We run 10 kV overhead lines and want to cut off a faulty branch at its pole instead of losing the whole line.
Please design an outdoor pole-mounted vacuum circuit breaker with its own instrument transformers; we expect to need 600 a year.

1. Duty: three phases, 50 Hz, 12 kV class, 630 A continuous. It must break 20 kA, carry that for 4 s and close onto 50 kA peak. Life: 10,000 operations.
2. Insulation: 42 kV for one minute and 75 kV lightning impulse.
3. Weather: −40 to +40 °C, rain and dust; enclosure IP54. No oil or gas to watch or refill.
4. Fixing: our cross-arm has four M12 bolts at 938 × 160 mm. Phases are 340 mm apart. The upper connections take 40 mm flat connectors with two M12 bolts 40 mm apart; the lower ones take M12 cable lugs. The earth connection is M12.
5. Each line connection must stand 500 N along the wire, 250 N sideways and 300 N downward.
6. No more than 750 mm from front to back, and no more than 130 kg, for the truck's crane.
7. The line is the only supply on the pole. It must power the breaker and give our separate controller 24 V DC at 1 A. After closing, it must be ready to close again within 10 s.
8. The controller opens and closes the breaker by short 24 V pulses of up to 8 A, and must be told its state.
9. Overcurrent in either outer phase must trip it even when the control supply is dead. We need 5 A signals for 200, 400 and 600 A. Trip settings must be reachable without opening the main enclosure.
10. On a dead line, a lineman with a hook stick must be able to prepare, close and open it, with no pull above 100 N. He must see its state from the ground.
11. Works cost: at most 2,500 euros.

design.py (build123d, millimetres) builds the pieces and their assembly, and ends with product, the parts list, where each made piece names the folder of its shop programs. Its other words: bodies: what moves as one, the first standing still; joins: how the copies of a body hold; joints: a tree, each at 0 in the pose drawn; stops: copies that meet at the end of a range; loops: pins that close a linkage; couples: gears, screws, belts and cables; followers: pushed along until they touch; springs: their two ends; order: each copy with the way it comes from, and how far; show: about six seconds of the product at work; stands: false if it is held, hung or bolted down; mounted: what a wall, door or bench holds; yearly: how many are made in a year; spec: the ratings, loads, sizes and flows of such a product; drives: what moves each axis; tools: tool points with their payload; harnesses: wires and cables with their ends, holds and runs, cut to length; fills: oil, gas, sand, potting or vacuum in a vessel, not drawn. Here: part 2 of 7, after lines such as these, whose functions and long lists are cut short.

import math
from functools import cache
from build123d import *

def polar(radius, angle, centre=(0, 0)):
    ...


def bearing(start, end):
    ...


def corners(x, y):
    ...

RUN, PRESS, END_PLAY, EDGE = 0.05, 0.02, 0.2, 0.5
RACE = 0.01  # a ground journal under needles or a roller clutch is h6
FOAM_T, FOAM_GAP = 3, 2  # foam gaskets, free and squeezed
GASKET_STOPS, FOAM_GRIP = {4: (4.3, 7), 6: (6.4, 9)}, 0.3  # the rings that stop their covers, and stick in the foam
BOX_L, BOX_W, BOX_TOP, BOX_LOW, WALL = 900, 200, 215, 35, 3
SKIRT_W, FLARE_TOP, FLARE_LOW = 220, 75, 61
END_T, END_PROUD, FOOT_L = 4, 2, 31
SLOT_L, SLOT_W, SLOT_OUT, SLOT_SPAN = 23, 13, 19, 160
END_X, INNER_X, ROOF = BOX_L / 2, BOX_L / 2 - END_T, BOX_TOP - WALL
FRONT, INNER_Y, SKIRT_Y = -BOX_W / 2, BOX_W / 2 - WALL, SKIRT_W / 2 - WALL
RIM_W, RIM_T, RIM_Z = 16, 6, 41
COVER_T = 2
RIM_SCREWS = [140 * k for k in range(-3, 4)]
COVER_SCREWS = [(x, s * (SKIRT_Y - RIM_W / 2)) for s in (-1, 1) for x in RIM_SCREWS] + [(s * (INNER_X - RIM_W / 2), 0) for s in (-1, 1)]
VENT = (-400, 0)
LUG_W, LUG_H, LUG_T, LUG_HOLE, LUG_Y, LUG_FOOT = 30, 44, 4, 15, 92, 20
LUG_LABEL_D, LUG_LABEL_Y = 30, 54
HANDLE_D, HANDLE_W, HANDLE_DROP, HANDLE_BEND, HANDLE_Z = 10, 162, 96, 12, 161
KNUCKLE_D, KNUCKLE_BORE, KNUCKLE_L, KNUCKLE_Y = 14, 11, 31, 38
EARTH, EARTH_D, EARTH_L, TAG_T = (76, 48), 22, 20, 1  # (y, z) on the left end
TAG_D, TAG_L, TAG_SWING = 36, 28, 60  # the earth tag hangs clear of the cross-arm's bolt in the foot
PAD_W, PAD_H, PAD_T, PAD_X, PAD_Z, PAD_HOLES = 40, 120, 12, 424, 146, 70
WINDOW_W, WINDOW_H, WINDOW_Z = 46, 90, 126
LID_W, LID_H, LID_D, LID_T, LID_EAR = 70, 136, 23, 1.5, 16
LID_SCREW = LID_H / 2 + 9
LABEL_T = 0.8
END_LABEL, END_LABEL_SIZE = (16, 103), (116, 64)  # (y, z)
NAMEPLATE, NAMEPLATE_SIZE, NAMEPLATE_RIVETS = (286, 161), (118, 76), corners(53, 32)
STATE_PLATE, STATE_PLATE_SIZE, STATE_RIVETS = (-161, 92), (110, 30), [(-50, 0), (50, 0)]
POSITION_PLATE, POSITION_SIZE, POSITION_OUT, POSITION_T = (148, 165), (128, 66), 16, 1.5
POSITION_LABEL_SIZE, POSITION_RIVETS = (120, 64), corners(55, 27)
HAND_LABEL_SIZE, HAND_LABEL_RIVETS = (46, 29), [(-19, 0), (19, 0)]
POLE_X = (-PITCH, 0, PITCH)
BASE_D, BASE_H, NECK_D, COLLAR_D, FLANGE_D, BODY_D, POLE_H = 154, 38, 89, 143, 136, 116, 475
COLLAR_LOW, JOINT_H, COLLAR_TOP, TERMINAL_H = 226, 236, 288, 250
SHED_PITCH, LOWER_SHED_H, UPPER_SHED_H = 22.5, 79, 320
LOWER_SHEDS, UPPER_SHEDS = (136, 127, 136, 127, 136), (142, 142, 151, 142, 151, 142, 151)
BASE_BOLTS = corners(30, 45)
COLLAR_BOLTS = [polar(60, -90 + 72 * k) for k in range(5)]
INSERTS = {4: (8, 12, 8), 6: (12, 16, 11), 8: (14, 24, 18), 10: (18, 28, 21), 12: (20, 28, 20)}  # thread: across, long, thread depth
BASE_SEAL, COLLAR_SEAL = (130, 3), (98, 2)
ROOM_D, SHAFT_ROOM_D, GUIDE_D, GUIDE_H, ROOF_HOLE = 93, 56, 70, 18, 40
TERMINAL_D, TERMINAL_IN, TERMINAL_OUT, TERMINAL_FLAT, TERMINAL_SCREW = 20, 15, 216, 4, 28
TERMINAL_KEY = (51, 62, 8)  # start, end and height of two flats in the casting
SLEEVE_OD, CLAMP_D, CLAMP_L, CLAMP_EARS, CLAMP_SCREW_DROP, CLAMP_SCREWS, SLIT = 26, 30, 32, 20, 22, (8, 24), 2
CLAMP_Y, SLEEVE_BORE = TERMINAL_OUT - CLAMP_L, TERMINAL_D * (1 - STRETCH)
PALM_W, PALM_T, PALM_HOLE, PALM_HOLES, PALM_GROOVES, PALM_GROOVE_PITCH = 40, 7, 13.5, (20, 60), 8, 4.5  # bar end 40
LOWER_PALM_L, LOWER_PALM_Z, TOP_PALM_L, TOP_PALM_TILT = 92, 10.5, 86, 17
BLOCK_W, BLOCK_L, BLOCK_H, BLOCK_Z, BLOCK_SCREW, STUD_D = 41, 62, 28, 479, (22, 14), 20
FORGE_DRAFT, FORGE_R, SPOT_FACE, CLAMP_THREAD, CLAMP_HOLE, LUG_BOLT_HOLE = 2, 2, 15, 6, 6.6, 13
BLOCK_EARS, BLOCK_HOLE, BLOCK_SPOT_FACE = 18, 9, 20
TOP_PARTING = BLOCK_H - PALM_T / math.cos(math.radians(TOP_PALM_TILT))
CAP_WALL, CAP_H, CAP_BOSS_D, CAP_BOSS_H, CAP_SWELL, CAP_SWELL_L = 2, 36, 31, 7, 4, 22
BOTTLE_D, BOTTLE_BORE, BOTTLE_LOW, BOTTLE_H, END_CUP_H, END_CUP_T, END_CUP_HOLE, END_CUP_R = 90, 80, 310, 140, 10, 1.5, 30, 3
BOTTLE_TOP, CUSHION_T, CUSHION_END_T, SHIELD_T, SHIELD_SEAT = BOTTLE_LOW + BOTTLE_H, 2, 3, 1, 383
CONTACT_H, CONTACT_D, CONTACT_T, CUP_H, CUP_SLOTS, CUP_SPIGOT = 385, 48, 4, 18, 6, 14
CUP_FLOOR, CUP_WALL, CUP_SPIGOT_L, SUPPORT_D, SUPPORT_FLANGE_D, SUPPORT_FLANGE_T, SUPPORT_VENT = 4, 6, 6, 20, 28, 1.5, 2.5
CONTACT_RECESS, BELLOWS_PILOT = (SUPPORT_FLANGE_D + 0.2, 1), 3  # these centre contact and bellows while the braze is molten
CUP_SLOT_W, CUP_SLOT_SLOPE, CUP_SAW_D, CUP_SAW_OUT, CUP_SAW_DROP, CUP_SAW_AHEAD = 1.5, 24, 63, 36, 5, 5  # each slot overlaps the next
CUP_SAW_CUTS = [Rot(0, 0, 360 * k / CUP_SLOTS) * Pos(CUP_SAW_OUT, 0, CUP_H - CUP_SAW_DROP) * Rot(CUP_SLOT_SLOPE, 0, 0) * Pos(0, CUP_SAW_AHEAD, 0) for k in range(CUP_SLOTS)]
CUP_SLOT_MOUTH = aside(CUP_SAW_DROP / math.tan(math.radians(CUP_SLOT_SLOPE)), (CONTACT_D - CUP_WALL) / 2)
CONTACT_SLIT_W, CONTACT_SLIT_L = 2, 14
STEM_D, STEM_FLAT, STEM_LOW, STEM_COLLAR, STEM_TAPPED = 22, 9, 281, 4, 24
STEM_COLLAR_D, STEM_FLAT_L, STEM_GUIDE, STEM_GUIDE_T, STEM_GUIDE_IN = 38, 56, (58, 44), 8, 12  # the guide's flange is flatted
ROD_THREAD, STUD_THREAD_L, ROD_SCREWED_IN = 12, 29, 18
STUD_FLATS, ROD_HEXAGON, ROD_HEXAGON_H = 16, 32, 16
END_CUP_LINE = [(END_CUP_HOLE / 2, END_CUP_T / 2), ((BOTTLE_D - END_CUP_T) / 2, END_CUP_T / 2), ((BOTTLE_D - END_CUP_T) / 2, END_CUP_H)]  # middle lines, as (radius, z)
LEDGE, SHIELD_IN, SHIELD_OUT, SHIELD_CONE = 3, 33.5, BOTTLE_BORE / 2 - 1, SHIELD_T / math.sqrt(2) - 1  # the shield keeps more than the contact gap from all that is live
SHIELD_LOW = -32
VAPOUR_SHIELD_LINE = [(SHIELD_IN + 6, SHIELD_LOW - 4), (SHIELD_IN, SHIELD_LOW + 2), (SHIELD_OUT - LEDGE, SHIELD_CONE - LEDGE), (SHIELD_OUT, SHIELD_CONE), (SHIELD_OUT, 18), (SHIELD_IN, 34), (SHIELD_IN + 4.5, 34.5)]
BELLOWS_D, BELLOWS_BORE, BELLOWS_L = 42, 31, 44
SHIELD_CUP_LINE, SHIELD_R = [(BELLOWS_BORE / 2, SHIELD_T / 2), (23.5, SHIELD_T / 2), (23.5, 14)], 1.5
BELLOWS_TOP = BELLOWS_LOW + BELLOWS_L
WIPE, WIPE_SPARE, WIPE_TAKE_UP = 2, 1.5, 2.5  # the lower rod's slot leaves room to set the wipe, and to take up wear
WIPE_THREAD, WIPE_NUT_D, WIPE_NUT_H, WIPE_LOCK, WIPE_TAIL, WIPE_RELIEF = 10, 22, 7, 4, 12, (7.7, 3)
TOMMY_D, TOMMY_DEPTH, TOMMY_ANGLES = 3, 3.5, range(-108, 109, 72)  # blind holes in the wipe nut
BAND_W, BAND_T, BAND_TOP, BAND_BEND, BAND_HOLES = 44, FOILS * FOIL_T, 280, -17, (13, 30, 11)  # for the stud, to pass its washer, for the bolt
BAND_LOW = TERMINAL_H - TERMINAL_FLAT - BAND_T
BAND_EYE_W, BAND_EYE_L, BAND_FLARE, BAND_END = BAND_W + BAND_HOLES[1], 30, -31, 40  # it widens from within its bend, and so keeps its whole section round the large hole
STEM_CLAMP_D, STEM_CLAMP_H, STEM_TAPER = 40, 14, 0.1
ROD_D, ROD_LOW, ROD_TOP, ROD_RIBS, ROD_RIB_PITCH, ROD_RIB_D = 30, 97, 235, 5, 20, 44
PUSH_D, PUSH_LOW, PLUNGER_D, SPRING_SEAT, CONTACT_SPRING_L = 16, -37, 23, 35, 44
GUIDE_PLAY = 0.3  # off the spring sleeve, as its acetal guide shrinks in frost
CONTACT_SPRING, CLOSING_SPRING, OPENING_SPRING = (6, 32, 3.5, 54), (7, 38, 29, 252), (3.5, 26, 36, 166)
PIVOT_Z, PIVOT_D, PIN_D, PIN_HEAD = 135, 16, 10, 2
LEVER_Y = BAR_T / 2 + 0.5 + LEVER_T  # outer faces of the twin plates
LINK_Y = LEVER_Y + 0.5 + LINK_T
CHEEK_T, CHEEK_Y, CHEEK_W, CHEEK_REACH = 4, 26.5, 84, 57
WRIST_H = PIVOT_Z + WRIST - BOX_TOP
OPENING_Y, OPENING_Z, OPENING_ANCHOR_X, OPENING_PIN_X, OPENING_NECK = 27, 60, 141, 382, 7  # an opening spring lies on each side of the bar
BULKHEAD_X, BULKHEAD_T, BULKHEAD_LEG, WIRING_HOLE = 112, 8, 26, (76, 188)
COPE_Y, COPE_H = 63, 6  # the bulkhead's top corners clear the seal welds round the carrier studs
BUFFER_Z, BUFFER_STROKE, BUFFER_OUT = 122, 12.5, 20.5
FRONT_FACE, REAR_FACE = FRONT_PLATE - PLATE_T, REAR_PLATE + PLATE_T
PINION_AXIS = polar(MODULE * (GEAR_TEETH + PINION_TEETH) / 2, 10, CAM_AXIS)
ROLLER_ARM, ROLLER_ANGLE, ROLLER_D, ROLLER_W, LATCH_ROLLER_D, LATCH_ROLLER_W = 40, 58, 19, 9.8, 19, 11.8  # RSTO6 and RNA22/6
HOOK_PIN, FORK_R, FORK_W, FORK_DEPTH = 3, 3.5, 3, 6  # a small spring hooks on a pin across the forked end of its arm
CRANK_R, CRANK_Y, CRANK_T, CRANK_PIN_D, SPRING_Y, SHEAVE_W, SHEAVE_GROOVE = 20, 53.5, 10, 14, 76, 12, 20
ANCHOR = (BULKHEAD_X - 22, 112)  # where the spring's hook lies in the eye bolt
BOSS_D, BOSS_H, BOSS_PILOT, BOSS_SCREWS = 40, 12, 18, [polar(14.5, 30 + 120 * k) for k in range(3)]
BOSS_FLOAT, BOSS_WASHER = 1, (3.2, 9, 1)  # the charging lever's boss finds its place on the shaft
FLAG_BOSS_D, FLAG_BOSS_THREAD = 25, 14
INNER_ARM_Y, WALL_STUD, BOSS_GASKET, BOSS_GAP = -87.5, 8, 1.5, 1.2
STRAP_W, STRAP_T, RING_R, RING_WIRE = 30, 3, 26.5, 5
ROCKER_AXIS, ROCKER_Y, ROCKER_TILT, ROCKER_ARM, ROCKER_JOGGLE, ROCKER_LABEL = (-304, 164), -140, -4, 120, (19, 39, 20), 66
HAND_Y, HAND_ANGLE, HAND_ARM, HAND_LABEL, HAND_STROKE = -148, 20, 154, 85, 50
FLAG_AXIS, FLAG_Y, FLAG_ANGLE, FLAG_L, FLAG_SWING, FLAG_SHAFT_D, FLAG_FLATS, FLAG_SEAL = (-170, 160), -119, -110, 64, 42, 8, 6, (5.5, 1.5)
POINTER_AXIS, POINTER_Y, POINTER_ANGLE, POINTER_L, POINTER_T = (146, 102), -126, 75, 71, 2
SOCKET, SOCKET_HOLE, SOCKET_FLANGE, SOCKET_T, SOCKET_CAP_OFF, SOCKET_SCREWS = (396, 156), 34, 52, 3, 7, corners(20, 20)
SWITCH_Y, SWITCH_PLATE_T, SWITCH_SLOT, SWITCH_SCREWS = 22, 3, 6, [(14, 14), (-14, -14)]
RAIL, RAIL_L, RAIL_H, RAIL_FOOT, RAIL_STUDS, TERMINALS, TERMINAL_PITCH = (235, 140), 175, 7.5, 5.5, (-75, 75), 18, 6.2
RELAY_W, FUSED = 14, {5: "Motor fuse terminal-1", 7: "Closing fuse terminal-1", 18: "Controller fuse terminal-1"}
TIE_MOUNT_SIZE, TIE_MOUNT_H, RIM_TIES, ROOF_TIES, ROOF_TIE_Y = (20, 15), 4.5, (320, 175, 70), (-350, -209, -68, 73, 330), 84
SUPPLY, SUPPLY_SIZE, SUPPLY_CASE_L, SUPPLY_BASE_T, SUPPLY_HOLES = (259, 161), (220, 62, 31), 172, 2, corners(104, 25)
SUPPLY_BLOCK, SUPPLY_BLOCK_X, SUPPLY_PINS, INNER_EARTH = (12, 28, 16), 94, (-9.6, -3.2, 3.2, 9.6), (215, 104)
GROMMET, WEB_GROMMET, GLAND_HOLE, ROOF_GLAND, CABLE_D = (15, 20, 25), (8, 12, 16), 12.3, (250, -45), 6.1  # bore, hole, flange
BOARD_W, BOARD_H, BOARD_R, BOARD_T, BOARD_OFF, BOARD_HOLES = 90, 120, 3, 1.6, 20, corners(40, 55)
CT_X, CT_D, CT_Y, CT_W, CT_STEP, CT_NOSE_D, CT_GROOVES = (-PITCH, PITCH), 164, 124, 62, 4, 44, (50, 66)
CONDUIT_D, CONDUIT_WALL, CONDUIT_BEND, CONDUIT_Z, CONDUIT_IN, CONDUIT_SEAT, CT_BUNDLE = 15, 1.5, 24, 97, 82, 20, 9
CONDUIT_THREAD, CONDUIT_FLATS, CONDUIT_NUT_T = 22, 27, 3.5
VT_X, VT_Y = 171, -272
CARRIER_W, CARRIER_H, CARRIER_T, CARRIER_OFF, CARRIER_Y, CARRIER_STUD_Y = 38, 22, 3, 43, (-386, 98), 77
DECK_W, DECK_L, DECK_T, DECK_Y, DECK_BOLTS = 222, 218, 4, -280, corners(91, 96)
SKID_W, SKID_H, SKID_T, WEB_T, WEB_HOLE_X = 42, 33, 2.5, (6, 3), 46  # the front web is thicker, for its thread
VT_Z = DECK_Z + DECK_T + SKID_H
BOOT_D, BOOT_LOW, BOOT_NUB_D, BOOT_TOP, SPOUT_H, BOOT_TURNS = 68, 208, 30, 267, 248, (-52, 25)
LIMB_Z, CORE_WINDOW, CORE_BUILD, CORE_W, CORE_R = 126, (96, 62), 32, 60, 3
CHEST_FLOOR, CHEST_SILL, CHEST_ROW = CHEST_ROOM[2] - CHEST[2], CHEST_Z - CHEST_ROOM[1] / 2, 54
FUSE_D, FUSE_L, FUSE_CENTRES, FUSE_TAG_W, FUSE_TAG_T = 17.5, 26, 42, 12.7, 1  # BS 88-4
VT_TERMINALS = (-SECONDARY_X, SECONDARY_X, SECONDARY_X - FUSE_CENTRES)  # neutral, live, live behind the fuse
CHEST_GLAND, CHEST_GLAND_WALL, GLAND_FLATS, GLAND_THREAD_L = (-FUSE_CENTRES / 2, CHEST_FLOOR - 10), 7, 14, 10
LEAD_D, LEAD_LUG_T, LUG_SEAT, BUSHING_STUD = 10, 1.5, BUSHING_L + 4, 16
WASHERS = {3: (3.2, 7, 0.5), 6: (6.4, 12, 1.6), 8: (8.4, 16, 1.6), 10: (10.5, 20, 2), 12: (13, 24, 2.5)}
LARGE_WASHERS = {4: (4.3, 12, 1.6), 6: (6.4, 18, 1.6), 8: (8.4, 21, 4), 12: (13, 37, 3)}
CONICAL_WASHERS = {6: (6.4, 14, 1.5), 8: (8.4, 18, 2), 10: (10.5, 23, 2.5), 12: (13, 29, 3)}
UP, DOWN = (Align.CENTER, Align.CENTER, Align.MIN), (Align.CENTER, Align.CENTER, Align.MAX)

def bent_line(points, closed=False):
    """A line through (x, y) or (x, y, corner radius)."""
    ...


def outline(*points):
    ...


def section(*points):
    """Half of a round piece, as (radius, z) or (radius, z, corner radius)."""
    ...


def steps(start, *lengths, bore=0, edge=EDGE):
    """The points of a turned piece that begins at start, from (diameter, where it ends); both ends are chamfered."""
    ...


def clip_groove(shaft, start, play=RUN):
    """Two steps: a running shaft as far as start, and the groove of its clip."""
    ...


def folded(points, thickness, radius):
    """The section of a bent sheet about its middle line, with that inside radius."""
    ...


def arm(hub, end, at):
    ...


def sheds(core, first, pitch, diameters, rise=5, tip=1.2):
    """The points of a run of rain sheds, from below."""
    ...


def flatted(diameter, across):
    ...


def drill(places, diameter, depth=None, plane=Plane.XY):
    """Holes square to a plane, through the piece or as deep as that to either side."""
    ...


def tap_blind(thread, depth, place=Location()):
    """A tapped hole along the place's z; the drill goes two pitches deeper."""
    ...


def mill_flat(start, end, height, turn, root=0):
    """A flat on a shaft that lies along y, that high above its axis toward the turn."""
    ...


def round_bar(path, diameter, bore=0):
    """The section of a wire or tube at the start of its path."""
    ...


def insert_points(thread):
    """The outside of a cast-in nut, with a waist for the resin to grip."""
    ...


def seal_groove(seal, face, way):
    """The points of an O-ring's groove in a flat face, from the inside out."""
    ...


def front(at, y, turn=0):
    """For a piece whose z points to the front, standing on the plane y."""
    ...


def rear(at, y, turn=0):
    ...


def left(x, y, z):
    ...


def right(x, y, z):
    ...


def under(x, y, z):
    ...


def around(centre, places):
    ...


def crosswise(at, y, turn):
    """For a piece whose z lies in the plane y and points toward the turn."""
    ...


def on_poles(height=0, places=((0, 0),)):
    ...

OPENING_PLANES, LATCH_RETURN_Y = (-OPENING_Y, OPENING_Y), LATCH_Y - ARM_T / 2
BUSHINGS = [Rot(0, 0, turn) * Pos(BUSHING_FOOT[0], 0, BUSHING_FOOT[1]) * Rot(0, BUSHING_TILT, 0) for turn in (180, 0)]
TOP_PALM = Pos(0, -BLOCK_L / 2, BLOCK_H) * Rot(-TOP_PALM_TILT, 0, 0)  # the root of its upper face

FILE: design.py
IN_FOAM_GAP, IN_BOSS_GAP = Pos(0, 0, (FOAM_GAP - FOAM_T) / 2), Pos(0, 0, (BOSS_GAP - BOSS_GASKET) / 2)  # gaskets are drawn free, into what squeezes them
BOSS_AXES = (ROCKER_AXIS, PINION_AXIS, POINTER_AXIS)
PILOTED_BOSSES = (ROCKER_AXIS, POINTER_AXIS)
ROCKER, HAND_LEVER = front(ROCKER_AXIS, ROCKER_Y, ROCKER_TILT), front(PINION_AXIS, HAND_Y, HAND_ANGLE)
POINTER, FLAG = front(POINTER_AXIS, POINTER_Y, POINTER_ANGLE), front(FLAG_AXIS, FLAG_Y, FLAG_ANGLE)
PULL_RINGS = [*[ROCKER * Pos(side * ROCKER_ARM, 0, ROCKER_JOGGLE[2] + STRAP_T / 2) for side in (-1, 1)], HAND_LEVER * Pos(HAND_ARM, 0, STRAP_T / 2)]
HAND_LABELS = [*[ROCKER * Pos(side * ROCKER_LABEL, 0, ROCKER_JOGGLE[2] + STRAP_T) for side in (-1, 1)], HAND_LEVER * Pos(HAND_LABEL, 0, STRAP_T)]
SHAFT_ENDS = [ROCKER * Pos(0, 0, STRAP_T), HAND_LEVER * Pos(0, 0, STRAP_T), POINTER * Pos(0, 0, POINTER_T)]
HANDLE_X, TERMINAL_Z = END_X + KNUCKLE_D / 2, BOX_TOP + TERMINAL_H
LOWER_CLAMP_SEATS = [left(x - CLAMP_EARS / 2, CLAMP_Y + y, TERMINAL_Z - CLAMP_SCREW_DROP) for x in POLE_X for y in CLAMP_SCREWS]
TOP_CLAMP_HEADS, TOP_CLAMP_NUTS = ([place * way(side * BLOCK_EARS / 2, *BLOCK_SCREW) for place in on_poles(BLOCK_Z)] for way, side in ((left, -1), (right, 1)))
EARTH_FACE = left(-END_X - EARTH_L, *EARTH)
TAG_SEAT = EARTH_FACE * Pos(0, 0, WASHERS[12][2])  # the earth lug goes under the washer, so the tag carries no current
BOARD_STUDS = [left(INNER_X, y, WINDOW_Z + z) for y, z in BOARD_HOLES]
RAIL_SEAT = front(RAIL, INNER_Y)
RAIL_WIDTHS = [*[TERMINAL_PITCH] * (TERMINALS + 1), RELAY_W, TERMINAL_PITCH]  # end clamp, terminals, relay, end clamp
RAIL_PLACES = [RAIL_SEAT * Pos(sum(RAIL_WIDTHS[:k]) + (width - sum(RAIL_WIDTHS)) / 2, 0, RAIL_H - RAIL_FOOT) for k, width in enumerate(RAIL_WIDTHS)]
FUSE_PLACES = [RAIL_PLACES[number] for number in FUSED]
SUPPLY_OFF = 1 + LARGE_WASHERS[4][2]  # clear of the nameplate's rivets
SUPPLY_SEAT, INNER_EARTH_SEAT = rear(SUPPLY, SUPPLY_OFF - INNER_Y), rear(INNER_EARTH, 1 - INNER_Y)  # on the flanges of their studs
SUPPLY_STUDS = [SUPPLY_SEAT * Pos(x, y, -SUPPLY_OFF) for x, y in SUPPLY_HOLES]
RIM_X, RIM_Y, RIM_TOP = INNER_X - RIM_W / 2, SKIRT_Y - RIM_W / 2, RIM_Z + RIM_T
TIE_MOUNTS = {
    **{f"rim_{k}": Pos(x, RIM_Y, RIM_TOP) for k, x in enumerate(RIM_TIES, 1)},
    **{f"roof_{k}": under(x, ROOF_TIE_Y, ROOF) for k, x in enumerate(ROOF_TIES, 1)},
    "motor": rear((-85, 130), REAR_FACE, 90), "coils": front((-226, 102), FRONT_FACE, 90), "inlet": under(400, 0, ROOF) * Rot(0, 0, 90),
    "wall": front((-392, 145), INNER_Y, 90), "fuse": front((312, 108), INNER_Y, 90), "board": left(INNER_X, ROOF_TIE_Y, 100) * Rot(0, 0, 90),
}
VT, CORE_SEAT = Pos(VT_X, VT_Y, VT_Z), front((0, LIMB_Z - (CORE_BUILD + CORE_WINDOW[1]) / 2), 0)
CARRIER_STUDS = around((VT_X, 0), corners(CARRIER_OFF, CARRIER_STUD_Y))
VT_WEBS = [way((VT_X, VT_Z - SKID_H / 2), DECK_Y + y) for way, y in ((front, WEB_T[0] - DECK_L / 2), (rear, DECK_L / 2 - WEB_T[1]))]
VT_EARTH, VT_OUTLET = (place * Pos(WEB_HOLE_X, 0, thickness) for place, thickness in zip(VT_WEBS, WEB_T))
VT_SCREW_SEATS = [VT * front((x, CHEST_ROW), CHEST_FLOOR - pack) for x, pack in zip(VT_TERMINALS, (LEAD_LUG_T, FUSE_TAG_T, FUSE_TAG_T + LEAD_LUG_T))]
GLANDS = [VT * under(*CHEST_GLAND, CHEST_SILL - CHEST_GLAND_WALL), Pos(*ROOF_GLAND, BOX_TOP)]
BOOTS = [VT * place * Rot(0, 0, turn) for place, turn in zip(BUSHINGS, BOOT_TURNS)]
LEAD_HOLES = [place * TOP_PALM * Pos(0, PALM_HOLES[0] - TOP_PALM_L, 0) for place in on_poles(BLOCK_Z)[1:]]


# Box


def make_box_shell():
    side, skirt, top = (BOX_W - WALL) / 2, (SKIRT_W - WALL) / 2, BOX_TOP - WALL / 2
    half = [(side, top), (side, FLARE_TOP), (skirt, FLARE_LOW), (skirt, BOX_LOW)]
    roof, face, back = Plane.XY.offset(top), Plane.XZ.offset(side), Plane.XZ.offset(-side)
    with BuildPart() as shell:
        extrude(Plane.YZ * folded([(-y, z) for y, z in half[::-1]] + half, WALL, WALL), INNER_X, both=True)
        for x in POLE_X:
            drill([(x, 0)], ROOF_HOLE, WALL, roof)
            drill(around((x, 0), BASE_BOLTS), 11, WALL, roof)
        drill(CARRIER_STUDS, 8.4, WALL, roof)  # for bolts whose heads are welded tight inside
        drill([ROOF_GLAND], GLAND_HOLE, WALL, roof)  # gland hole M12
        for centre in BOSS_AXES:
            drill([centre], BOSS_PILOT if centre in PILOTED_BOSSES else BOSS_PILOT + 2 * BOSS_FLOAT, WALL, face)
            drill(around(centre, BOSS_SCREWS), 3, WALL, face)  # M3
        drill([FLAG_AXIS], FLAG_BOSS_THREAD + 0.2, WALL, face)
        drill([SOCKET], SOCKET_HOLE, WALL, face)
        drill(around(SOCKET, SOCKET_SCREWS), 4.5, WALL, face)
        drill(around(NAMEPLATE, NAMEPLATE_RIVETS) + around(STATE_PLATE, STATE_RIVETS), 3.1, WALL, face)
        drill([(x, CONDUIT_Z) for x in CT_X], CONDUIT_THREAD + 0.3, WALL, back)
    return shell.part


def make_left_end_plate():
    upper, lower, top = BOX_W / 2 + END_PROUD, SKIRT_W / 2 + END_PROUD, BOX_TOP + END_PROUD
    half = [(lower, 0), (lower, FLARE_LOW + 1, 6), (upper, FLARE_TOP + 1, 4), (upper, top, 8)]
    with BuildPart() as plate:
        extrude(Plane.XZ * folded([(-END_T / 2, top), (-END_T / 2, END_T / 2), (FOOT_L, END_T / 2)], END_T, END_T), lower, both=True)
        extrude(Plane.YZ * outline(*half, *[(-p[0], *p[1:]) for p in half[::-1]]), FOOT_L, both=True, mode=Mode.INTERSECT)
        fillet(plate.edges().filter_by(Axis.Z).group_by(Axis.X)[-1], 8)
        with BuildSketch():
            with Locations((SLOT_OUT, -SLOT_SPAN / 2), (SLOT_OUT, SLOT_SPAN / 2)):
                SlotOverall(SLOT_L, SLOT_W, rotation=90)  # for the M12 bolts of the pole's cross-arm
        extrude(amount=END_T, mode=Mode.SUBTRACT)
    return plate.part


def make_right_end_plate():
    with BuildPart() as plate:
        add(make_left_end_plate())
        with BuildSketch(Plane.YZ):
            with Locations((0, WINDOW_Z)):
                RectangleRounded(WINDOW_W, WINDOW_H, 5)  # to the overcurrent settings
        extrude(amount=-END_T, mode=Mode.SUBTRACT)
        drill([(0, WINDOW_Z - LID_SCREW), (0, WINDOW_Z + LID_SCREW)], 4, END_T, Plane.YZ)  # M4
    return plate.part


def make_long_rim():
    with BuildPart() as rim:
        Box(2 * INNER_X, RIM_W, RIM_T, align=UP)
        drill([(x, 0) for x in RIM_SCREWS], 6)  # M6
    return rim.part


def make_short_rim():
    with BuildPart() as rim:
        Box(RIM_W, 2 * (SKIRT_Y - RIM_W), RIM_T, align=UP)
        drill([(0, 0)], 6)  # M6
    return rim.part


def make_cover_gasket():
    with BuildPart() as gasket:
        with BuildSketch():
            RectangleRounded(2 * INNER_X - 2, 2 * SKIRT_Y - 2, 5)
            RectangleRounded(2 * (INNER_X - RIM_W), 2 * (SKIRT_Y - RIM_W), 5, mode=Mode.SUBTRACT)
        extrude(amount=FOAM_T)
        drill(COVER_SCREWS, GASKET_STOPS[6][1] - FOAM_GRIP)
    return gasket.part


def make_bottom_cover():
    with BuildPart() as cover:
        with BuildSketch():
            RectangleRounded(2 * INNER_X - 2, 2 * SKIRT_Y - 2, 5)
        extrude(amount=COVER_T)
        drill(COVER_SCREWS, 6.6)
        drill([VENT], GLAND_HOLE)  # gland hole M12
    return cover.part


def make_bulkhead():
    """Stiffens the roof under the voltage transformer, and takes the three main springs and the buffer. Drawn as (y, z)."""
    inner, outer, low = OPENING_Y - BULKHEAD_LEG / 2, OPENING_Y + BULKHEAD_LEG / 2, OPENING_Z - BULKHEAD_LEG / 2
    legs = [(-outer, 100, 8), (-outer, low, 8), (-inner, low, 8), (-inner, 96, 6), (inner, 96, 6), (inner, low, 8), (outer, low, 8), (outer, 96, 8)]
    cope = [(INNER_Y, ROOF - COPE_H), (COPE_Y, ROOF - COPE_H, 3), (COPE_Y, ROOF)]
    with BuildPart() as bulkhead:
        extrude(outline((-INNER_Y, 182), (18, 182, 8), (18, 140, 8), (-inner, 140, 4), *legs, (INNER_Y, 96), *cope, *[(-p[0], *p[1:]) for p in cope[::-1]]), BULKHEAD_T)
        drill([(0, BUFFER_Z)], 14)  # M14 x 1.5
        drill([(SPRING_Y, ANCHOR[1])], 10.5)
        drill([(y, OPENING_Z) for y in OPENING_PLANES], 9)
        drill([WIRING_HOLE], GROMMET[1])
    return bulkhead.part


def make_switch_plate():
    back = BULKHEAD_X + BULKHEAD_T - POINTER_AXIS[0]
    with BuildPart() as plate:
        extrude(outline((back, -22, 2), (22, -22, 4), (22, 22, 4), (back, 34)), SWITCH_PLATE_T)
        drill([(0, 0)], 14)
        drill(SWITCH_SCREWS, 4.5)
    return plate.part


def make_lifting_lug():
    """Its foot points to the middle of the roof."""
    with BuildPart() as lug:
        extrude(Plane.YZ * folded([(0, LUG_H), (0, LUG_T / 2), (LUG_FOOT, LUG_T / 2)], LUG_T, LUG_T), LUG_W / 2, both=True)
        extrude(Plane.XZ * outline((-LUG_W / 2, 0), (LUG_W / 2, 0), (LUG_W / 2, LUG_H, LUG_W / 2), (-LUG_W / 2, LUG_H, LUG_W / 2)), LUG_FOOT, both=True, mode=Mode.INTERSECT)
        drill([(0, LUG_H - LUG_W / 2)], LUG_HOLE, plane=Plane.XZ)
    return lug.part


def make_lifting_label():
    with BuildPart() as label:
        Cylinder(LUG_LABEL_D / 2, LABEL_T, align=UP)
    return label.part


def make_isolator_pad():
    with BuildPart() as pad:
        with BuildSketch():
            RectangleRounded(PAD_W, PAD_H, 3)
        extrude(amount=PAD_T)
        drill([(0, -PAD_HOLES / 2), (0, PAD_HOLES / 2)], 10)  # M10, for an isolator's frame
    return pad.part


def handle_path():
    side = HANDLE_W / 2
    half = [(side, -HANDLE_DROP, HANDLE_BEND), (side, 0, HANDLE_BEND), (KNUCKLE_Y + 2, 0)]
    return bent_line([(-p[0], *p[1:]) for p in half[::-1]] + half)


def make_handle():
    path = handle_path()
    with BuildPart() as handle:
        sweep(round_bar(path, HANDLE_D), path)
    return handle.part


def make_tube(bore, outside, length):
    with BuildPart() as tube:
        Cylinder(outside / 2, length, align=UP)
        drill([(0, 0)], bore)
    return tube.part


def make_handle_knuckle():
    return make_tube(KNUCKLE_BORE, KNUCKLE_D, KNUCKLE_L)


def make_earth_boss():
    """Stainless, as its face and thread stay bare; it is welded on with 309L wire."""
    with BuildPart() as boss:
        revolve(section(*steps(0, (EARTH_D, EARTH_L), bore=12)))  # M12
    return boss.part


def make_earth_tag():
    with BuildPart() as tag:
        extrude(arm(EARTH_D / 2, TAG_D / 2, (0, -TAG_L)), TAG_T)
        drill([(0, 0)], 13)
    return tag.part


def make_setting_lid():
    end, side, top = (LID_H - LID_T) / 2, (LID_W - LID_T) / 2, LID_D - LID_T / 2
    half = [(end, top), (end, LID_T / 2), (LID_H / 2 + LID_EAR, LID_T / 2)]
    with BuildPart() as lid:
        extrude(Plane.YZ * folded([(-y, z) for y, z in half[::-1]] + half, LID_T, LID_T), LID_W / 2 - 2 * LID_T, both=True)
        extrude(Plane.XZ * folded([(-side, 0), (-side, top), (side, top), (side, 0)], LID_T, LID_T), LID_H / 2 - 2 * LID_T, both=True)
        drill([(0, -LID_SCREW), (0, LID_SCREW)], 4.5)
    return lid.part


def make_lid_gasket():
    """A whole sheet, so that the window is shut although the lid's corners are open."""
    with BuildPart() as gasket:
        with BuildSketch():
            RectangleRounded(LID_W, LID_H + 2 * LID_EAR, 2)
        extrude(amount=FOAM_T)
        drill([(0, -LID_SCREW), (0, LID_SCREW)], GASKET_STOPS[4][1] - FOAM_GRIP)
    return gasket.part


def make_label(size, rivets=(), hole=3.1):
    with BuildPart() as label:
        with BuildSketch():
            RectangleRounded(*size, 1.5)
        extrude(amount=LABEL_T)
        if rivets:
            drill(rivets, hole)
    return label.part


def make_nameplate():
    return make_label(NAMEPLATE_SIZE, NAMEPLATE_RIVETS)


def make_charge_plate():
    return make_label(STATE_PLATE_SIZE, STATE_RIVETS)


def make_end_label():
    return make_label(END_LABEL_SIZE)


def make_hand_label():
    return make_label(HAND_LABEL_SIZE, HAND_LABEL_RIVETS, 2.1)


def make_position_label():
    return make_label(POSITION_LABEL_SIZE, POSITION_RIVETS, 2.1)


def make_position_plate():
    side, face = (POSITION_SIZE[0] - POSITION_T) / 2, POSITION_OUT - POSITION_T / 2
    with BuildPart() as plate:
        extrude(Plane.XZ * folded([(-side, 0), (-side, face), (side, face), (side, 0)], POSITION_T, POSITION_T), POSITION_SIZE[1] / 2, both=True)
        drill(POSITION_RIVETS, 2.3)  # leaves room for the powder
    return plate.part


def make_overcurrent_board():
    """Lives on the current transformers, and holds the overcurrent coils shunted during inrush and for the set delay."""
    with BuildPart() as board:
        with BuildSketch():
            RectangleRounded(BOARD_W, BOARD_H, BOARD_R)
        extrude(amount=BOARD_T)
        drill(BOARD_HOLES, 3.2)
    return board.part


# Pole


def make_insert(thread):
    with BuildPart() as insert:
        revolve(section(*insert_points(thread)))
        tap_blind(thread, INSERTS[thread][2])
    return insert.part


def make_base_insert():
    return make_insert(10)


def make_collar_insert():
    return make_insert(8)


def make_rod_insert():
    return make_insert(12)


def make_terminal_insert():
    return make_insert(6)


def make_cover_insert():
    return make_insert(4)

def make_lower_insulator():
    neck, flange, spigot = NECK_D / 2, FLANGE_D / 2, ROOM_D / 2 - 0.3
    with BuildPart() as insulator:
        revolve(section(
            (GUIDE_D / 2, 0), *seal_groove(BASE_SEAL, 0, 1), (BASE_D / 2, 0), (BASE_D / 2, BASE_H, 6), (neck, BASE_H + 7, 5),
            *sheds(NECK_D, LOWER_SHED_H, SHED_PITCH, LOWER_SHEDS, rise=6),
            (neck, COLLAR_LOW, 4), (flange, COLLAR_LOW), (flange, JOINT_H), *seal_groove(COLLAR_SEAL, JOINT_H, -1)[::-1],
            (spigot, JOINT_H), (spigot - 0.3, JOINT_H + 3), (40, JOINT_H + 3), (39, JOINT_H - 5, 2), (SHAFT_ROOM_D / 2, COLLAR_LOW - 5, 5),
            (SHAFT_ROOM_D / 2 + 2, GUIDE_H), (GUIDE_D / 2, GUIDE_H),
        ))
        for side in (-1, 1):  # ribs on the parting line
            extrude(section((side * (neck - 2), COLLAR_LOW + 1), (side * (flange - 1), COLLAR_LOW + 1), (side * (neck - 2), COLLAR_LOW - 24)), 3, both=True)
        drill(COLLAR_BOLTS, 9, JOINT_H - COLLAR_LOW, Plane.XY.offset(JOINT_H))
        with Locations(*BASE_BOLTS):
            add(Solid.revolve(section(*insert_points(10)), 360, Axis.Z), mode=Mode.SUBTRACT)
    return insulator.part


def bottle_section(side=0, end=0):
    """The outside of the interrupter, grown by so much at its side and at its ends."""
    rim, low, top, shoulder = BOTTLE_D / 2 + side, BOTTLE_LOW - end, BOTTLE_TOP + end, END_CUP_R + END_CUP_T + side
    return section((0, low), (rim, low, shoulder), (rim, top, shoulder), (0, top))


def stem_ways():
    """The fixed stem's way out at the top, and the pocket that keys the moving stem's guide."""
    with Locations((0, 0, BOTTLE_TOP)):
        Cylinder(STEM_D / 2, POLE_H - BOTTLE_TOP, align=UP, mode=Mode.SUBTRACT)
    extrude(Pos(0, 0, BOTTLE_LOW) * flatted(*[size + 0.2 for size in STEM_GUIDE]), -STEM_GUIDE_T, mode=Mode.SUBTRACT)


def make_upper_insulator():
    """Cast round the interrupter in its cushion, the lower terminal and five nuts."""
    body, collar, ceiling = BODY_D / 2, COLLAR_D / 2, BOTTLE_LOW - STEM_GUIDE_T
    with BuildPart() as insulator:
        revolve(section(
            (ROOM_D / 2, JOINT_H), (FLANGE_D / 2 + 0.4, JOINT_H), (FLANGE_D / 2 + 0.6, COLLAR_LOW), (collar, COLLAR_LOW, 2), (collar, COLLAR_TOP, 6), (body, COLLAR_TOP + 7, 4),
            *sheds(BODY_D, UPPER_SHED_H, SHED_PITCH, UPPER_SHEDS, rise=4),
            (body, POLE_H, 11), (0, POLE_H), (0, ceiling), (33, ceiling, 2), (ROOM_D / 2 - 1, BAND_TOP + 4, 6),
        ))
        revolve(bottle_section(CUSHION_T, CUSHION_END_T), mode=Mode.SUBTRACT)
        stem_ways()
        add(Pos(0, 0, TERMINAL_H) * make_terminal_rod(), mode=Mode.SUBTRACT)
        with Locations(*[(x, y, JOINT_H) for x, y in COLLAR_BOLTS]):
            add(Solid.revolve(section(*insert_points(8)), 360, Axis.Z), mode=Mode.SUBTRACT)
    return insulator.part


def make_cushion():
    """Covers the interrupter's side and both its ends, so that the resin can shrink round it and along it."""
    with BuildPart() as cushion:
        revolve(bottle_section(CUSHION_T, CUSHION_END_T))
        revolve(bottle_section(), mode=Mode.SUBTRACT)
        stem_ways()
    return cushion.part


def make_envelope():
    length, ledge, bore = BOTTLE_H - 2 * END_CUP_H, SHIELD_SEAT - BOTTLE_LOW - END_CUP_H, BOTTLE_BORE / 2
    with BuildPart() as envelope:
        revolve(section((bore, 0, 0.5), (BOTTLE_D / 2, 0), (BOTTLE_D / 2, length), (bore, length, 0.5), (bore, ledge, 0.5), (bore - LEDGE, ledge - LEDGE, 0.5), (bore - LEDGE, ledge - 7, 1), (bore, ledge - 7 - LEDGE, 2)))
    return envelope.part


def make_end_cup():
    """Of an alloy that shrinks with the ceramic as the braze cools."""
    with BuildPart() as cup:
        revolve(Plane.XZ * folded(END_CUP_LINE, END_CUP_T, END_CUP_R))
    return cup.part


def make_vapour_shield():
    """Its cone centres it on the envelope's ledge, where it is brazed. Both edges are flared away from the contacts."""
    with BuildPart() as shield:
        revolve(Plane.XZ * folded(VAPOUR_SHIELD_LINE, SHIELD_T, SHIELD_R))
        split(bisect_by=Plane.XY.offset(SHIELD_LOW))
    return shield.part


def make_shield_cup():
    """Keeps metal vapour off the bellows, and off the fixed end's seal."""
    with BuildPart() as cup:
        revolve(Plane.XZ * folded(SHIELD_CUP_LINE, SHIELD_T, SHIELD_R))
    return cup.part


def make_contact_cup():
    """Its slanted slots turn the current round the axis. A pair gives over 4 mT for each kA along the gap, so that the arc stays diffuse."""
    with BuildPart() as cup:
        revolve(section((CUP_SPIGOT / 2, 0), (CONTACT_D / 2, 0, 2), (CONTACT_D / 2, CUP_H), (CONTACT_D / 2 - CUP_WALL, CUP_H), (CONTACT_D / 2 - CUP_WALL, CUP_FLOOR, 1), (CUP_SPIGOT / 2, CUP_FLOOR)))
        with Locations(*CUP_SAW_CUTS):
            Cylinder(CUP_SAW_D / 2, CUP_SLOT_W, mode=Mode.SUBTRACT)
    return cup.part


def make_contact_support():
    """Takes the closing blow off the cup's slotted wall; being stainless, it draws little current from it."""
    height = CUP_H - CUP_FLOOR + CONTACT_RECESS[1]
    with BuildPart() as support:
        revolve(section(*steps(0, (SUPPORT_FLANGE_D, SUPPORT_FLANGE_T), (SUPPORT_D, height - SUPPORT_FLANGE_T), (SUPPORT_FLANGE_D, height), bore=CUP_SPIGOT + RUN, edge=0)))
        cross_hole(SUPPORT_VENT, height, 0)  # lets its hollow be pumped out with the bottle
    return support.part


def contact_slits():
    with BuildSketch() as slits:
        with PolarLocations(CONTACT_D / 2, CUP_SLOTS, CUP_SLOT_MOUTH):
            SlotOverall(2 * CONTACT_SLIT_L, CONTACT_SLIT_W)
    return slits.sketch


def make_contact():
    """Its slits stand over the mouths of the cup's slots, and break the eddy currents that would weaken the field."""
    with BuildPart() as contact:
        revolve(section((0, 0), (CONTACT_D / 2, 0), (CONTACT_D / 2, CONTACT_T, 2), (0, CONTACT_T)))
        drill([(0, 0)], *CONTACT_RECESS)
        extrude(contact_slits(), CONTACT_T, mode=Mode.SUBTRACT)
    return contact.part


def make_fixed_stem():
    low, plate = CONTACT_H + CONTACT_T + CUP_H, BOTTLE_TOP - END_CUP_T
    collar = [(STEM_D, plate - STEM_COLLAR - BELLOWS_PILOT), (BELLOWS_BORE, plate - STEM_COLLAR), (STEM_COLLAR_D, plate)]
    with BuildPart() as stem:
        revolve(section(*steps(low - CUP_SPIGOT_L, (CUP_SPIGOT, low), *collar, (END_CUP_HOLE, BOTTLE_TOP), (STEM_D, BLOCK_Z), (STUD_D, BLOCK_Z + BLOCK_H + 8))))
    return stem.part


def make_moving_stem():
    top, seat, cone = CONTACT_H - CONTACT_T - CUP_H, BELLOWS_TOP + SHIELD_T, BAND_TOP + STEM_CLAMP_H
    collar = [(STEM_D, seat - BELLOWS_PILOT), (BELLOWS_BORE, seat), (STEM_COLLAR_D, seat + STEM_COLLAR)]
    with BuildPart() as stem:
        revolve(section((0, STEM_LOW), (STEM_D / 2 - STEM_TAPER * (cone - STEM_LOW), STEM_LOW), *steps(cone, *collar, (STEM_D, top), (CUP_SPIGOT, top + CUP_SPIGOT_L), edge=0)[1:]))
        chamfer(stem.edges().sort_by(Axis.Z)[-1], EDGE)
        tap_blind(ROD_THREAD, STEM_TAPPED, Pos(0, 0, STEM_LOW))
        with Locations(*[(0, side * (STEM_FLAT + 2), STEM_LOW) for side in (-1, 1)]):
            Box(STEM_D, 4, STEM_FLAT_L, align=UP, mode=Mode.SUBTRACT)  # run in the guide
    return stem.part


def make_bellows():
    return make_tube(BELLOWS_BORE, BELLOWS_D, BELLOWS_L)


def make_stem_guide():
    """Its flats take the torque of the rod's stud from the stem into the casting, so that the bellows isn't twisted."""
    with BuildPart() as guide:
        revolve(section(*steps(-STEM_GUIDE_T, (STEM_GUIDE[0], 0), (END_CUP_HOLE - 0.5, END_CUP_T), (END_CUP_HOLE - 1, STEM_GUIDE_IN))))
        extrude(flatted(STEM_GUIDE[0] + 2, STEM_GUIDE[1]), STEM_GUIDE_IN, both=True, mode=Mode.INTERSECT)
        extrude(flatted(STEM_D + 0.2, 2 * STEM_FLAT + 0.1), STEM_GUIDE_IN, both=True, mode=Mode.SUBTRACT)
    return guide.part


def make_stem_clamp():
    """Drawn onto the stem's taper by the insulating rod's stud."""
    with BuildPart() as clamp:
        revolve(section((STEM_D / 2 - STEM_TAPER * STEM_CLAMP_H, 0), (STEM_CLAMP_D / 2, 0, 1), (STEM_CLAMP_D / 2, STEM_CLAMP_H, 4), (STEM_D / 2, STEM_CLAMP_H)))
    return clamp.part


def make_flexible_link():
    """Loose foils, welded solid under the stud and the bolt; drawn as one band"""
    low, top, half = BAND_T / 2, BAND_TOP - BAND_LOW - BAND_T / 2, BAND_W / 2
    crown, middle = BAND_BEND - (top - low) / 2, (low + top) / 2
    side = [(half, -BAND_END), (half, BAND_FLARE), (BAND_EYE_W / 2, -BAND_EYE_L / 2, 6), (BAND_EYE_W / 2, BAND_EYE_L / 2, 6), (14, BAND_END, 6)]
    with BuildPart() as link:
        extrude(outline(*side, *[(-p[0], *p[1:]) for p in side[::-1]]), middle)
        with Locations((0, 0, middle)):
            Box(BAND_W, 2 * BAND_END, top, align=UP)
        extrude(Plane.YZ * folded([(BAND_END, low), (crown, low), (crown, top), (TERMINAL_IN - 1, top)], BAND_T, (top - low - BAND_T) / 2), BAND_EYE_W, both=True, mode=Mode.INTERSECT)
        drill([(0, 0)], BAND_HOLES[0])
        drill([(0, 0)], BAND_HOLES[1], BAND_T)
        drill([(0, TERMINAL_SCREW)], BAND_HOLES[2], BAND_T)
    return link.part


def rod_stud_points():
    shoulder = BAND_TOP - BAND_T - CONICAL_WASHERS[ROD_THREAD][2] - ROD_TOP
    tip = shoulder + STUD_THREAD_L
    return [(0, -32), (10, -32, 4), (10, -24), (7, -24), (7, -17), (10, -17), (10, -11), (7, -11), (7, 0), (11, 0), (11, shoulder), (6, shoulder), (6, tip - 1.2), (4.8, tip), (0, tip)]


def make_rod_stud():
    with BuildPart() as stud:
        revolve(section(*rod_stud_points()))  # M12
        with Locations(*[(0, side * (STUD_FLATS / 2 + 2)) for side in (-1, 1)]):
            Box(ROD_D, 4, 40, align=DOWN, mode=Mode.SUBTRACT)  # by these flats the resin turns it
    return stud.part


def make_insulating_rod():
    """The hexagon at its foot takes the torque wrench."""
    length = ROD_TOP - ROD_LOW
    with BuildPart() as rod:
        revolve(section((0, 0), (ROD_D / 2, 0), *sheds(ROD_D, 26, ROD_RIB_PITCH, [ROD_RIB_D] * ROD_RIBS, rise=3, tip=1.5), (ROD_D / 2, length, 1), (0, length)))
        extrude(outline(*[(*polar(ROD_HEXAGON / math.sqrt(3), 30 + 60 * k), 2) for k in range(6)]), ROD_HEXAGON_H)
        revolve(section(*insert_points(12)), mode=Mode.SUBTRACT)
        add(Pos(0, 0, length) * make_rod_stud(), mode=Mode.SUBTRACT)
    return rod.part


WRIST_SLOT = (WRIST_H - WIPE - WIPE_TAKE_UP, WRIST_H + WIPE_SPARE)


def make_lower_rod():
    tail = [(WIPE_THREAD, PUSH_LOW - WIPE_RELIEF[1]), (WIPE_RELIEF[0], PUSH_LOW)]
    with BuildPart() as rod:
        revolve(section(*steps(PUSH_LOW - WIPE_TAIL, *tail, (PUSH_D - 2 * RUN, SPRING_SEAT + CONTACT_SPRING_L), (ROD_THREAD, ROD_LOW + ROD_SCREWED_IN), edge=1.2)))
        with BuildSketch(Plane.XZ):
            with Locations((0, sum(WRIST_SLOT) / 2)):
                SlotCenterToCenter(WRIST_SLOT[1] - WRIST_SLOT[0], PIN_D, rotation=90)  # lets the sleeve go on after the contacts meet
        extrude(amount=PUSH_D, both=True, mode=Mode.SUBTRACT)
    return rod.part


def make_wipe_nut():
    """Keeps the contact spring's pack together. With the breaker closed it is turned by a tommy bar until it stands the wipe under the sleeve."""
    with BuildPart() as nut:
        add(make_ring(WIPE_THREAD, WIPE_NUT_D, WIPE_NUT_H))  # M10
        drill([(0, 0)], WIPE_LOCK, WIPE_NUT_D / 2, Plane(left(-WIPE_NUT_D / 2, 0, WIPE_NUT_H / 2)))  # M4, for the set screw
        across, floor = TOMMY_D / 2, WIPE_NUT_D / 2 - TOMMY_DEPTH
        for angle in TOMMY_ANGLES:
            spoke = Location((0, 0, WIPE_NUT_H / 2), angle)
            hole = spoke * outline((floor - 0.6 * across, 0), (WIPE_NUT_D, 0), (WIPE_NUT_D, across), (floor, across))
            revolve(hole, Axis(spoke.position, polar(1, angle)), mode=Mode.SUBTRACT)
    return nut.part


def make_spring_sleeve():
    with BuildPart() as sleeve:
        revolve(section(*steps(PUSH_LOW, (PLUNGER_D - GUIDE_PLAY, SPRING_SEAT - 4), (34, SPRING_SEAT), bore=PUSH_D)))
        drill([(0, WRIST_H)], PIN_D, plane=Plane.XZ)
    return sleeve.part


def make_coil_spring(spring, length):
    return make_tube(spring[1] - 2 * spring[0], spring[1], length)


def hooked(pin, post, spring):
    """Where the hook of a spring that pulls toward the post lies on a fork's pin."""
    return polar((HOOK_PIN + spring[0]) / 2, bearing(post, pin), pin)


def make_pull_spring(spring, span, post):
    """From its hook in an eye to its hook round a post, whose middle is that far away."""
    return make_coil_spring(spring, span + (post + spring[0]) / 2)


def make_fork_spring(spring, pin, post, neck):
    return make_pull_spring(spring, math.dist(hooked(pin, post, spring), post), neck)


def on_fork(spring, pin, post, y):
    return crosswise(hooked(pin, post, spring), y, bearing(pin, post))


def make_contact_spring():
    return make_coil_spring(CONTACT_SPRING, CONTACT_SPRING_L)


def make_rod_guide():
    with BuildPart() as guide:
        revolve(section(*steps(0, (GUIDE_D - 0.3, GUIDE_H), bore=PLUNGER_D)))
        drill([(-17, 0), (17, 0)], 4)  # the pole breathes into the box
    return guide.part


def make_terminal_rod():
    with BuildPart() as rod:
        revolve(outline(*steps(TERMINAL_IN, (TERMINAL_D, TERMINAL_OUT), edge=1)), Axis.Y)
        mill_flat(TERMINAL_IN, 42, TERMINAL_FLAT, -90)
        for side in (0, 180):
            mill_flat(*TERMINAL_KEY, side)  # the resin grips these against pull and twist
        drill([(0, TERMINAL_SCREW)], 10)  # M10
    return rod.part


def make_terminal_sleeve():
    return make_tube(SLEEVE_BORE, SLEEVE_OD, CLAMP_Y - COLLAR_D / 2)


def serrate(place, length):
    """Grooves along a palm's face, which bite through the oxide on a lug."""
    with Locations(*[place * Pos((k - (PALM_GROOVES - 1) / 2) * PALM_GROOVE_PITCH, 0, 0) * Rot(0, 45, 0) for k in range(PALM_GROOVES)]):
        Box(0.8, length, 0.8, mode=Mode.SUBTRACT)


def lower_terminal_forging():
    """Parted under its palm."""
    side, ears, low, slope = CLAMP_D / 2 + 1, CLAMP_EARS / 2 + 1, -CLAMP_SCREW_DROP - 8, math.tan(math.radians(FORGE_DRAFT))
    lean = slope * (LOWER_PALM_Z - low)
    palm = [(side, 0), (side, CLAMP_L + 2, 6), (PALM_W / 2, CLAMP_L + 10, 6), (PALM_W / 2, LOWER_PALM_L, 4)]
    clamp = [(side, LOWER_PALM_Z), (side - 1, -10, 8), (ears, -14, 2), (ears - 0.6, low, 1.5)]
    flank = [(0, LOWER_PALM_Z), (lean, low, 5), (CLAMP_L - lean, low, 5), (CLAMP_L, LOWER_PALM_Z, FORGE_R), (LOWER_PALM_L, LOWER_PALM_Z), (0, LOWER_PALM_Z + PALM_T)]
    with BuildPart() as forging:
        extrude(Plane.XZ * outline(*clamp, *[(-p[0], *p[1:]) for p in clamp[::-1]]), -LOWER_PALM_L)
        extrude(Plane.YZ * outline(*flank), PALM_W, both=True, mode=Mode.INTERSECT)
        extrude(Pos(0, 0, LOWER_PALM_Z) * outline(*palm, *[(-p[0], *p[1:]) for p in palm[::-1]]), PALM_T, taper=FORGE_DRAFT)
        serrate(Pos(0, LOWER_PALM_L, LOWER_PALM_Z + PALM_T), 2 * (LOWER_PALM_L - CLAMP_L))
    return forging.part


def make_lower_terminal():
    screws = [(y, -CLAMP_SCREW_DROP) for y in CLAMP_SCREWS]
    with BuildPart() as terminal:
        add(lower_terminal_forging())
        drill([(0, LOWER_PALM_L - PALM_HOLES[0])], LUG_BOLT_HOLE)  # lug M12
        drill([(0, 0)], TERMINAL_D, plane=Plane.XZ)
        Box(SLIT, 2 * CLAMP_L, 2 * CLAMP_SCREW_DROP, align=DOWN, mode=Mode.SUBTRACT)
        drill(screws, CLAMP_THREAD, CLAMP_EARS, Plane.YZ)
        drill(screws, CLAMP_HOLE, CLAMP_EARS / 2, Plane.YZ.offset(-CLAMP_EARS / 2))
        drill(screws, SPOT_FACE, CLAMP_EARS / 2, Plane.YZ.offset(-CLAMP_EARS))
    return terminal.part


def top_terminal_forging():
    """Parted under its palm, and level round its block."""
    side, ears, end = PALM_W / 2, CLAMP_EARS / 2 + 1, BLOCK_L / 2
    half = [(BLOCK_W / 2, -end), (BLOCK_W / 2, 13, 3), (ears, 13, 1.5), (ears, end, 2)]
    block = Pos(0, 0, TOP_PARTING) * outline(*half, *[(-p[0], *p[1:]) for p in half[::-1]])
    with BuildPart() as forging:
        extrude(block, BLOCK_H - TOP_PARTING, taper=FORGE_DRAFT)
        extrude(block, -TOP_PARTING, taper=FORGE_DRAFT)
        extrude(TOP_PALM * Pos(0, 0, -PALM_T) * outline((-side, 4), (-side, -TOP_PALM_L, 4), (side, -TOP_PALM_L, 4), (side, 4)), PALM_T, taper=FORGE_DRAFT)
        extrude(Plane.YZ * Pos(-end, TOP_PARTING) * outline(polar(3, 180 - TOP_PALM_TILT), (0, 0, FORGE_R), polar(3, FORGE_DRAFT - 90), (3, 3)), side - 0.2, both=True)  # the fillet under the palm
        serrate(TOP_PALM * Pos(0, -TOP_PALM_L, 0), 2 * (TOP_PALM_L - 10))
    return forging.part


def make_top_terminal():
    with BuildPart() as terminal:
        add(top_terminal_forging())
        drill([(0, back - TOP_PALM_L) for back in PALM_HOLES], PALM_HOLE, PALM_T, Plane(TOP_PALM))
        drill([(0, 0)], STUD_D)
        Box(SLIT, BLOCK_L, BLOCK_H, align=(Align.CENTER, Align.MIN, Align.MIN), mode=Mode.SUBTRACT)
        drill([BLOCK_SCREW], BLOCK_HOLE, plane=Plane.YZ)
        for side in (-1, 1):
            drill([BLOCK_SCREW], BLOCK_SPOT_FACE, BLOCK_EARS / 2, Plane.YZ.offset(side * BLOCK_EARS))
    return terminal.part


def make_phase_cap():
    """Threaded over the palm and stretched down over the clamp."""
    low = POLE_H + 1 - BLOCK_Z
    top, side, end = low + CAP_H, BLOCK_W / 2 + CAP_WALL, BLOCK_L / 2 + CAP_WALL
    swell = [(-side - CAP_SWELL, end), (-side - CAP_SWELL, end - CAP_SWELL_L), (-side, end - CAP_SWELL_L - CAP_WALL)]  # over the clamp screw
    with BuildPart() as cap:
        extrude(Pos(0, 0, low) * outline((-side, -end), (side, -end), (side, end), *swell), CAP_H)
        fillet(cap.edges().filter_by_position(Axis.Z, low + 1, top), CAP_WALL)
        revolve(section((0, top - 1), (CAP_BOSS_D / 2, top - 1), (CAP_BOSS_D / 2, top + CAP_BOSS_H, 2), (0, top + CAP_BOSS_H)))
        with Locations((0, 0, low)):
            Box(BLOCK_W, BLOCK_L, CAP_H - CAP_WALL, align=UP, mode=Mode.SUBTRACT)
            Cylinder(CAP_BOSS_D / 2 - CAP_WALL, CAP_H + CAP_BOSS_H - CAP_WALL, align=UP, mode=Mode.SUBTRACT)
        with Locations(TOP_PALM):
            Box(PALM_W, 16, PALM_T, align=DOWN, mode=Mode.SUBTRACT)
    return cap.part


# Linkage


def make_pin(diameter, grip, play=RUN):
    """A headed pin with a clip's groove."""
    with BuildPart() as pin:
        revolve(section(*steps(-PIN_HEAD, (diameter + 4, 0), *clip_groove(diameter, grip + END_PLAY, play), (diameter - play, grip + 3.5))))
    return pin.part


def make_bar_pin():
    return make_pin(PIN_D, 2 * LEVER_Y)


def make_link_pin():
    return make_pin(PIN_D, 2 * LINK_Y)


def make_roller_pin():
    """The inner race of both needle rollers."""
    return make_pin(PIN_D, 2 * LEVER_Y + END_PLAY + LATCH_ROLLER_W, RACE)


def make_stop_pin():
    return make_pin(PIN_D, 2 * CHEEK_Y)


def make_pivot_pin():
    return make_pin(PIVOT_D, 2 * CHEEK_Y)
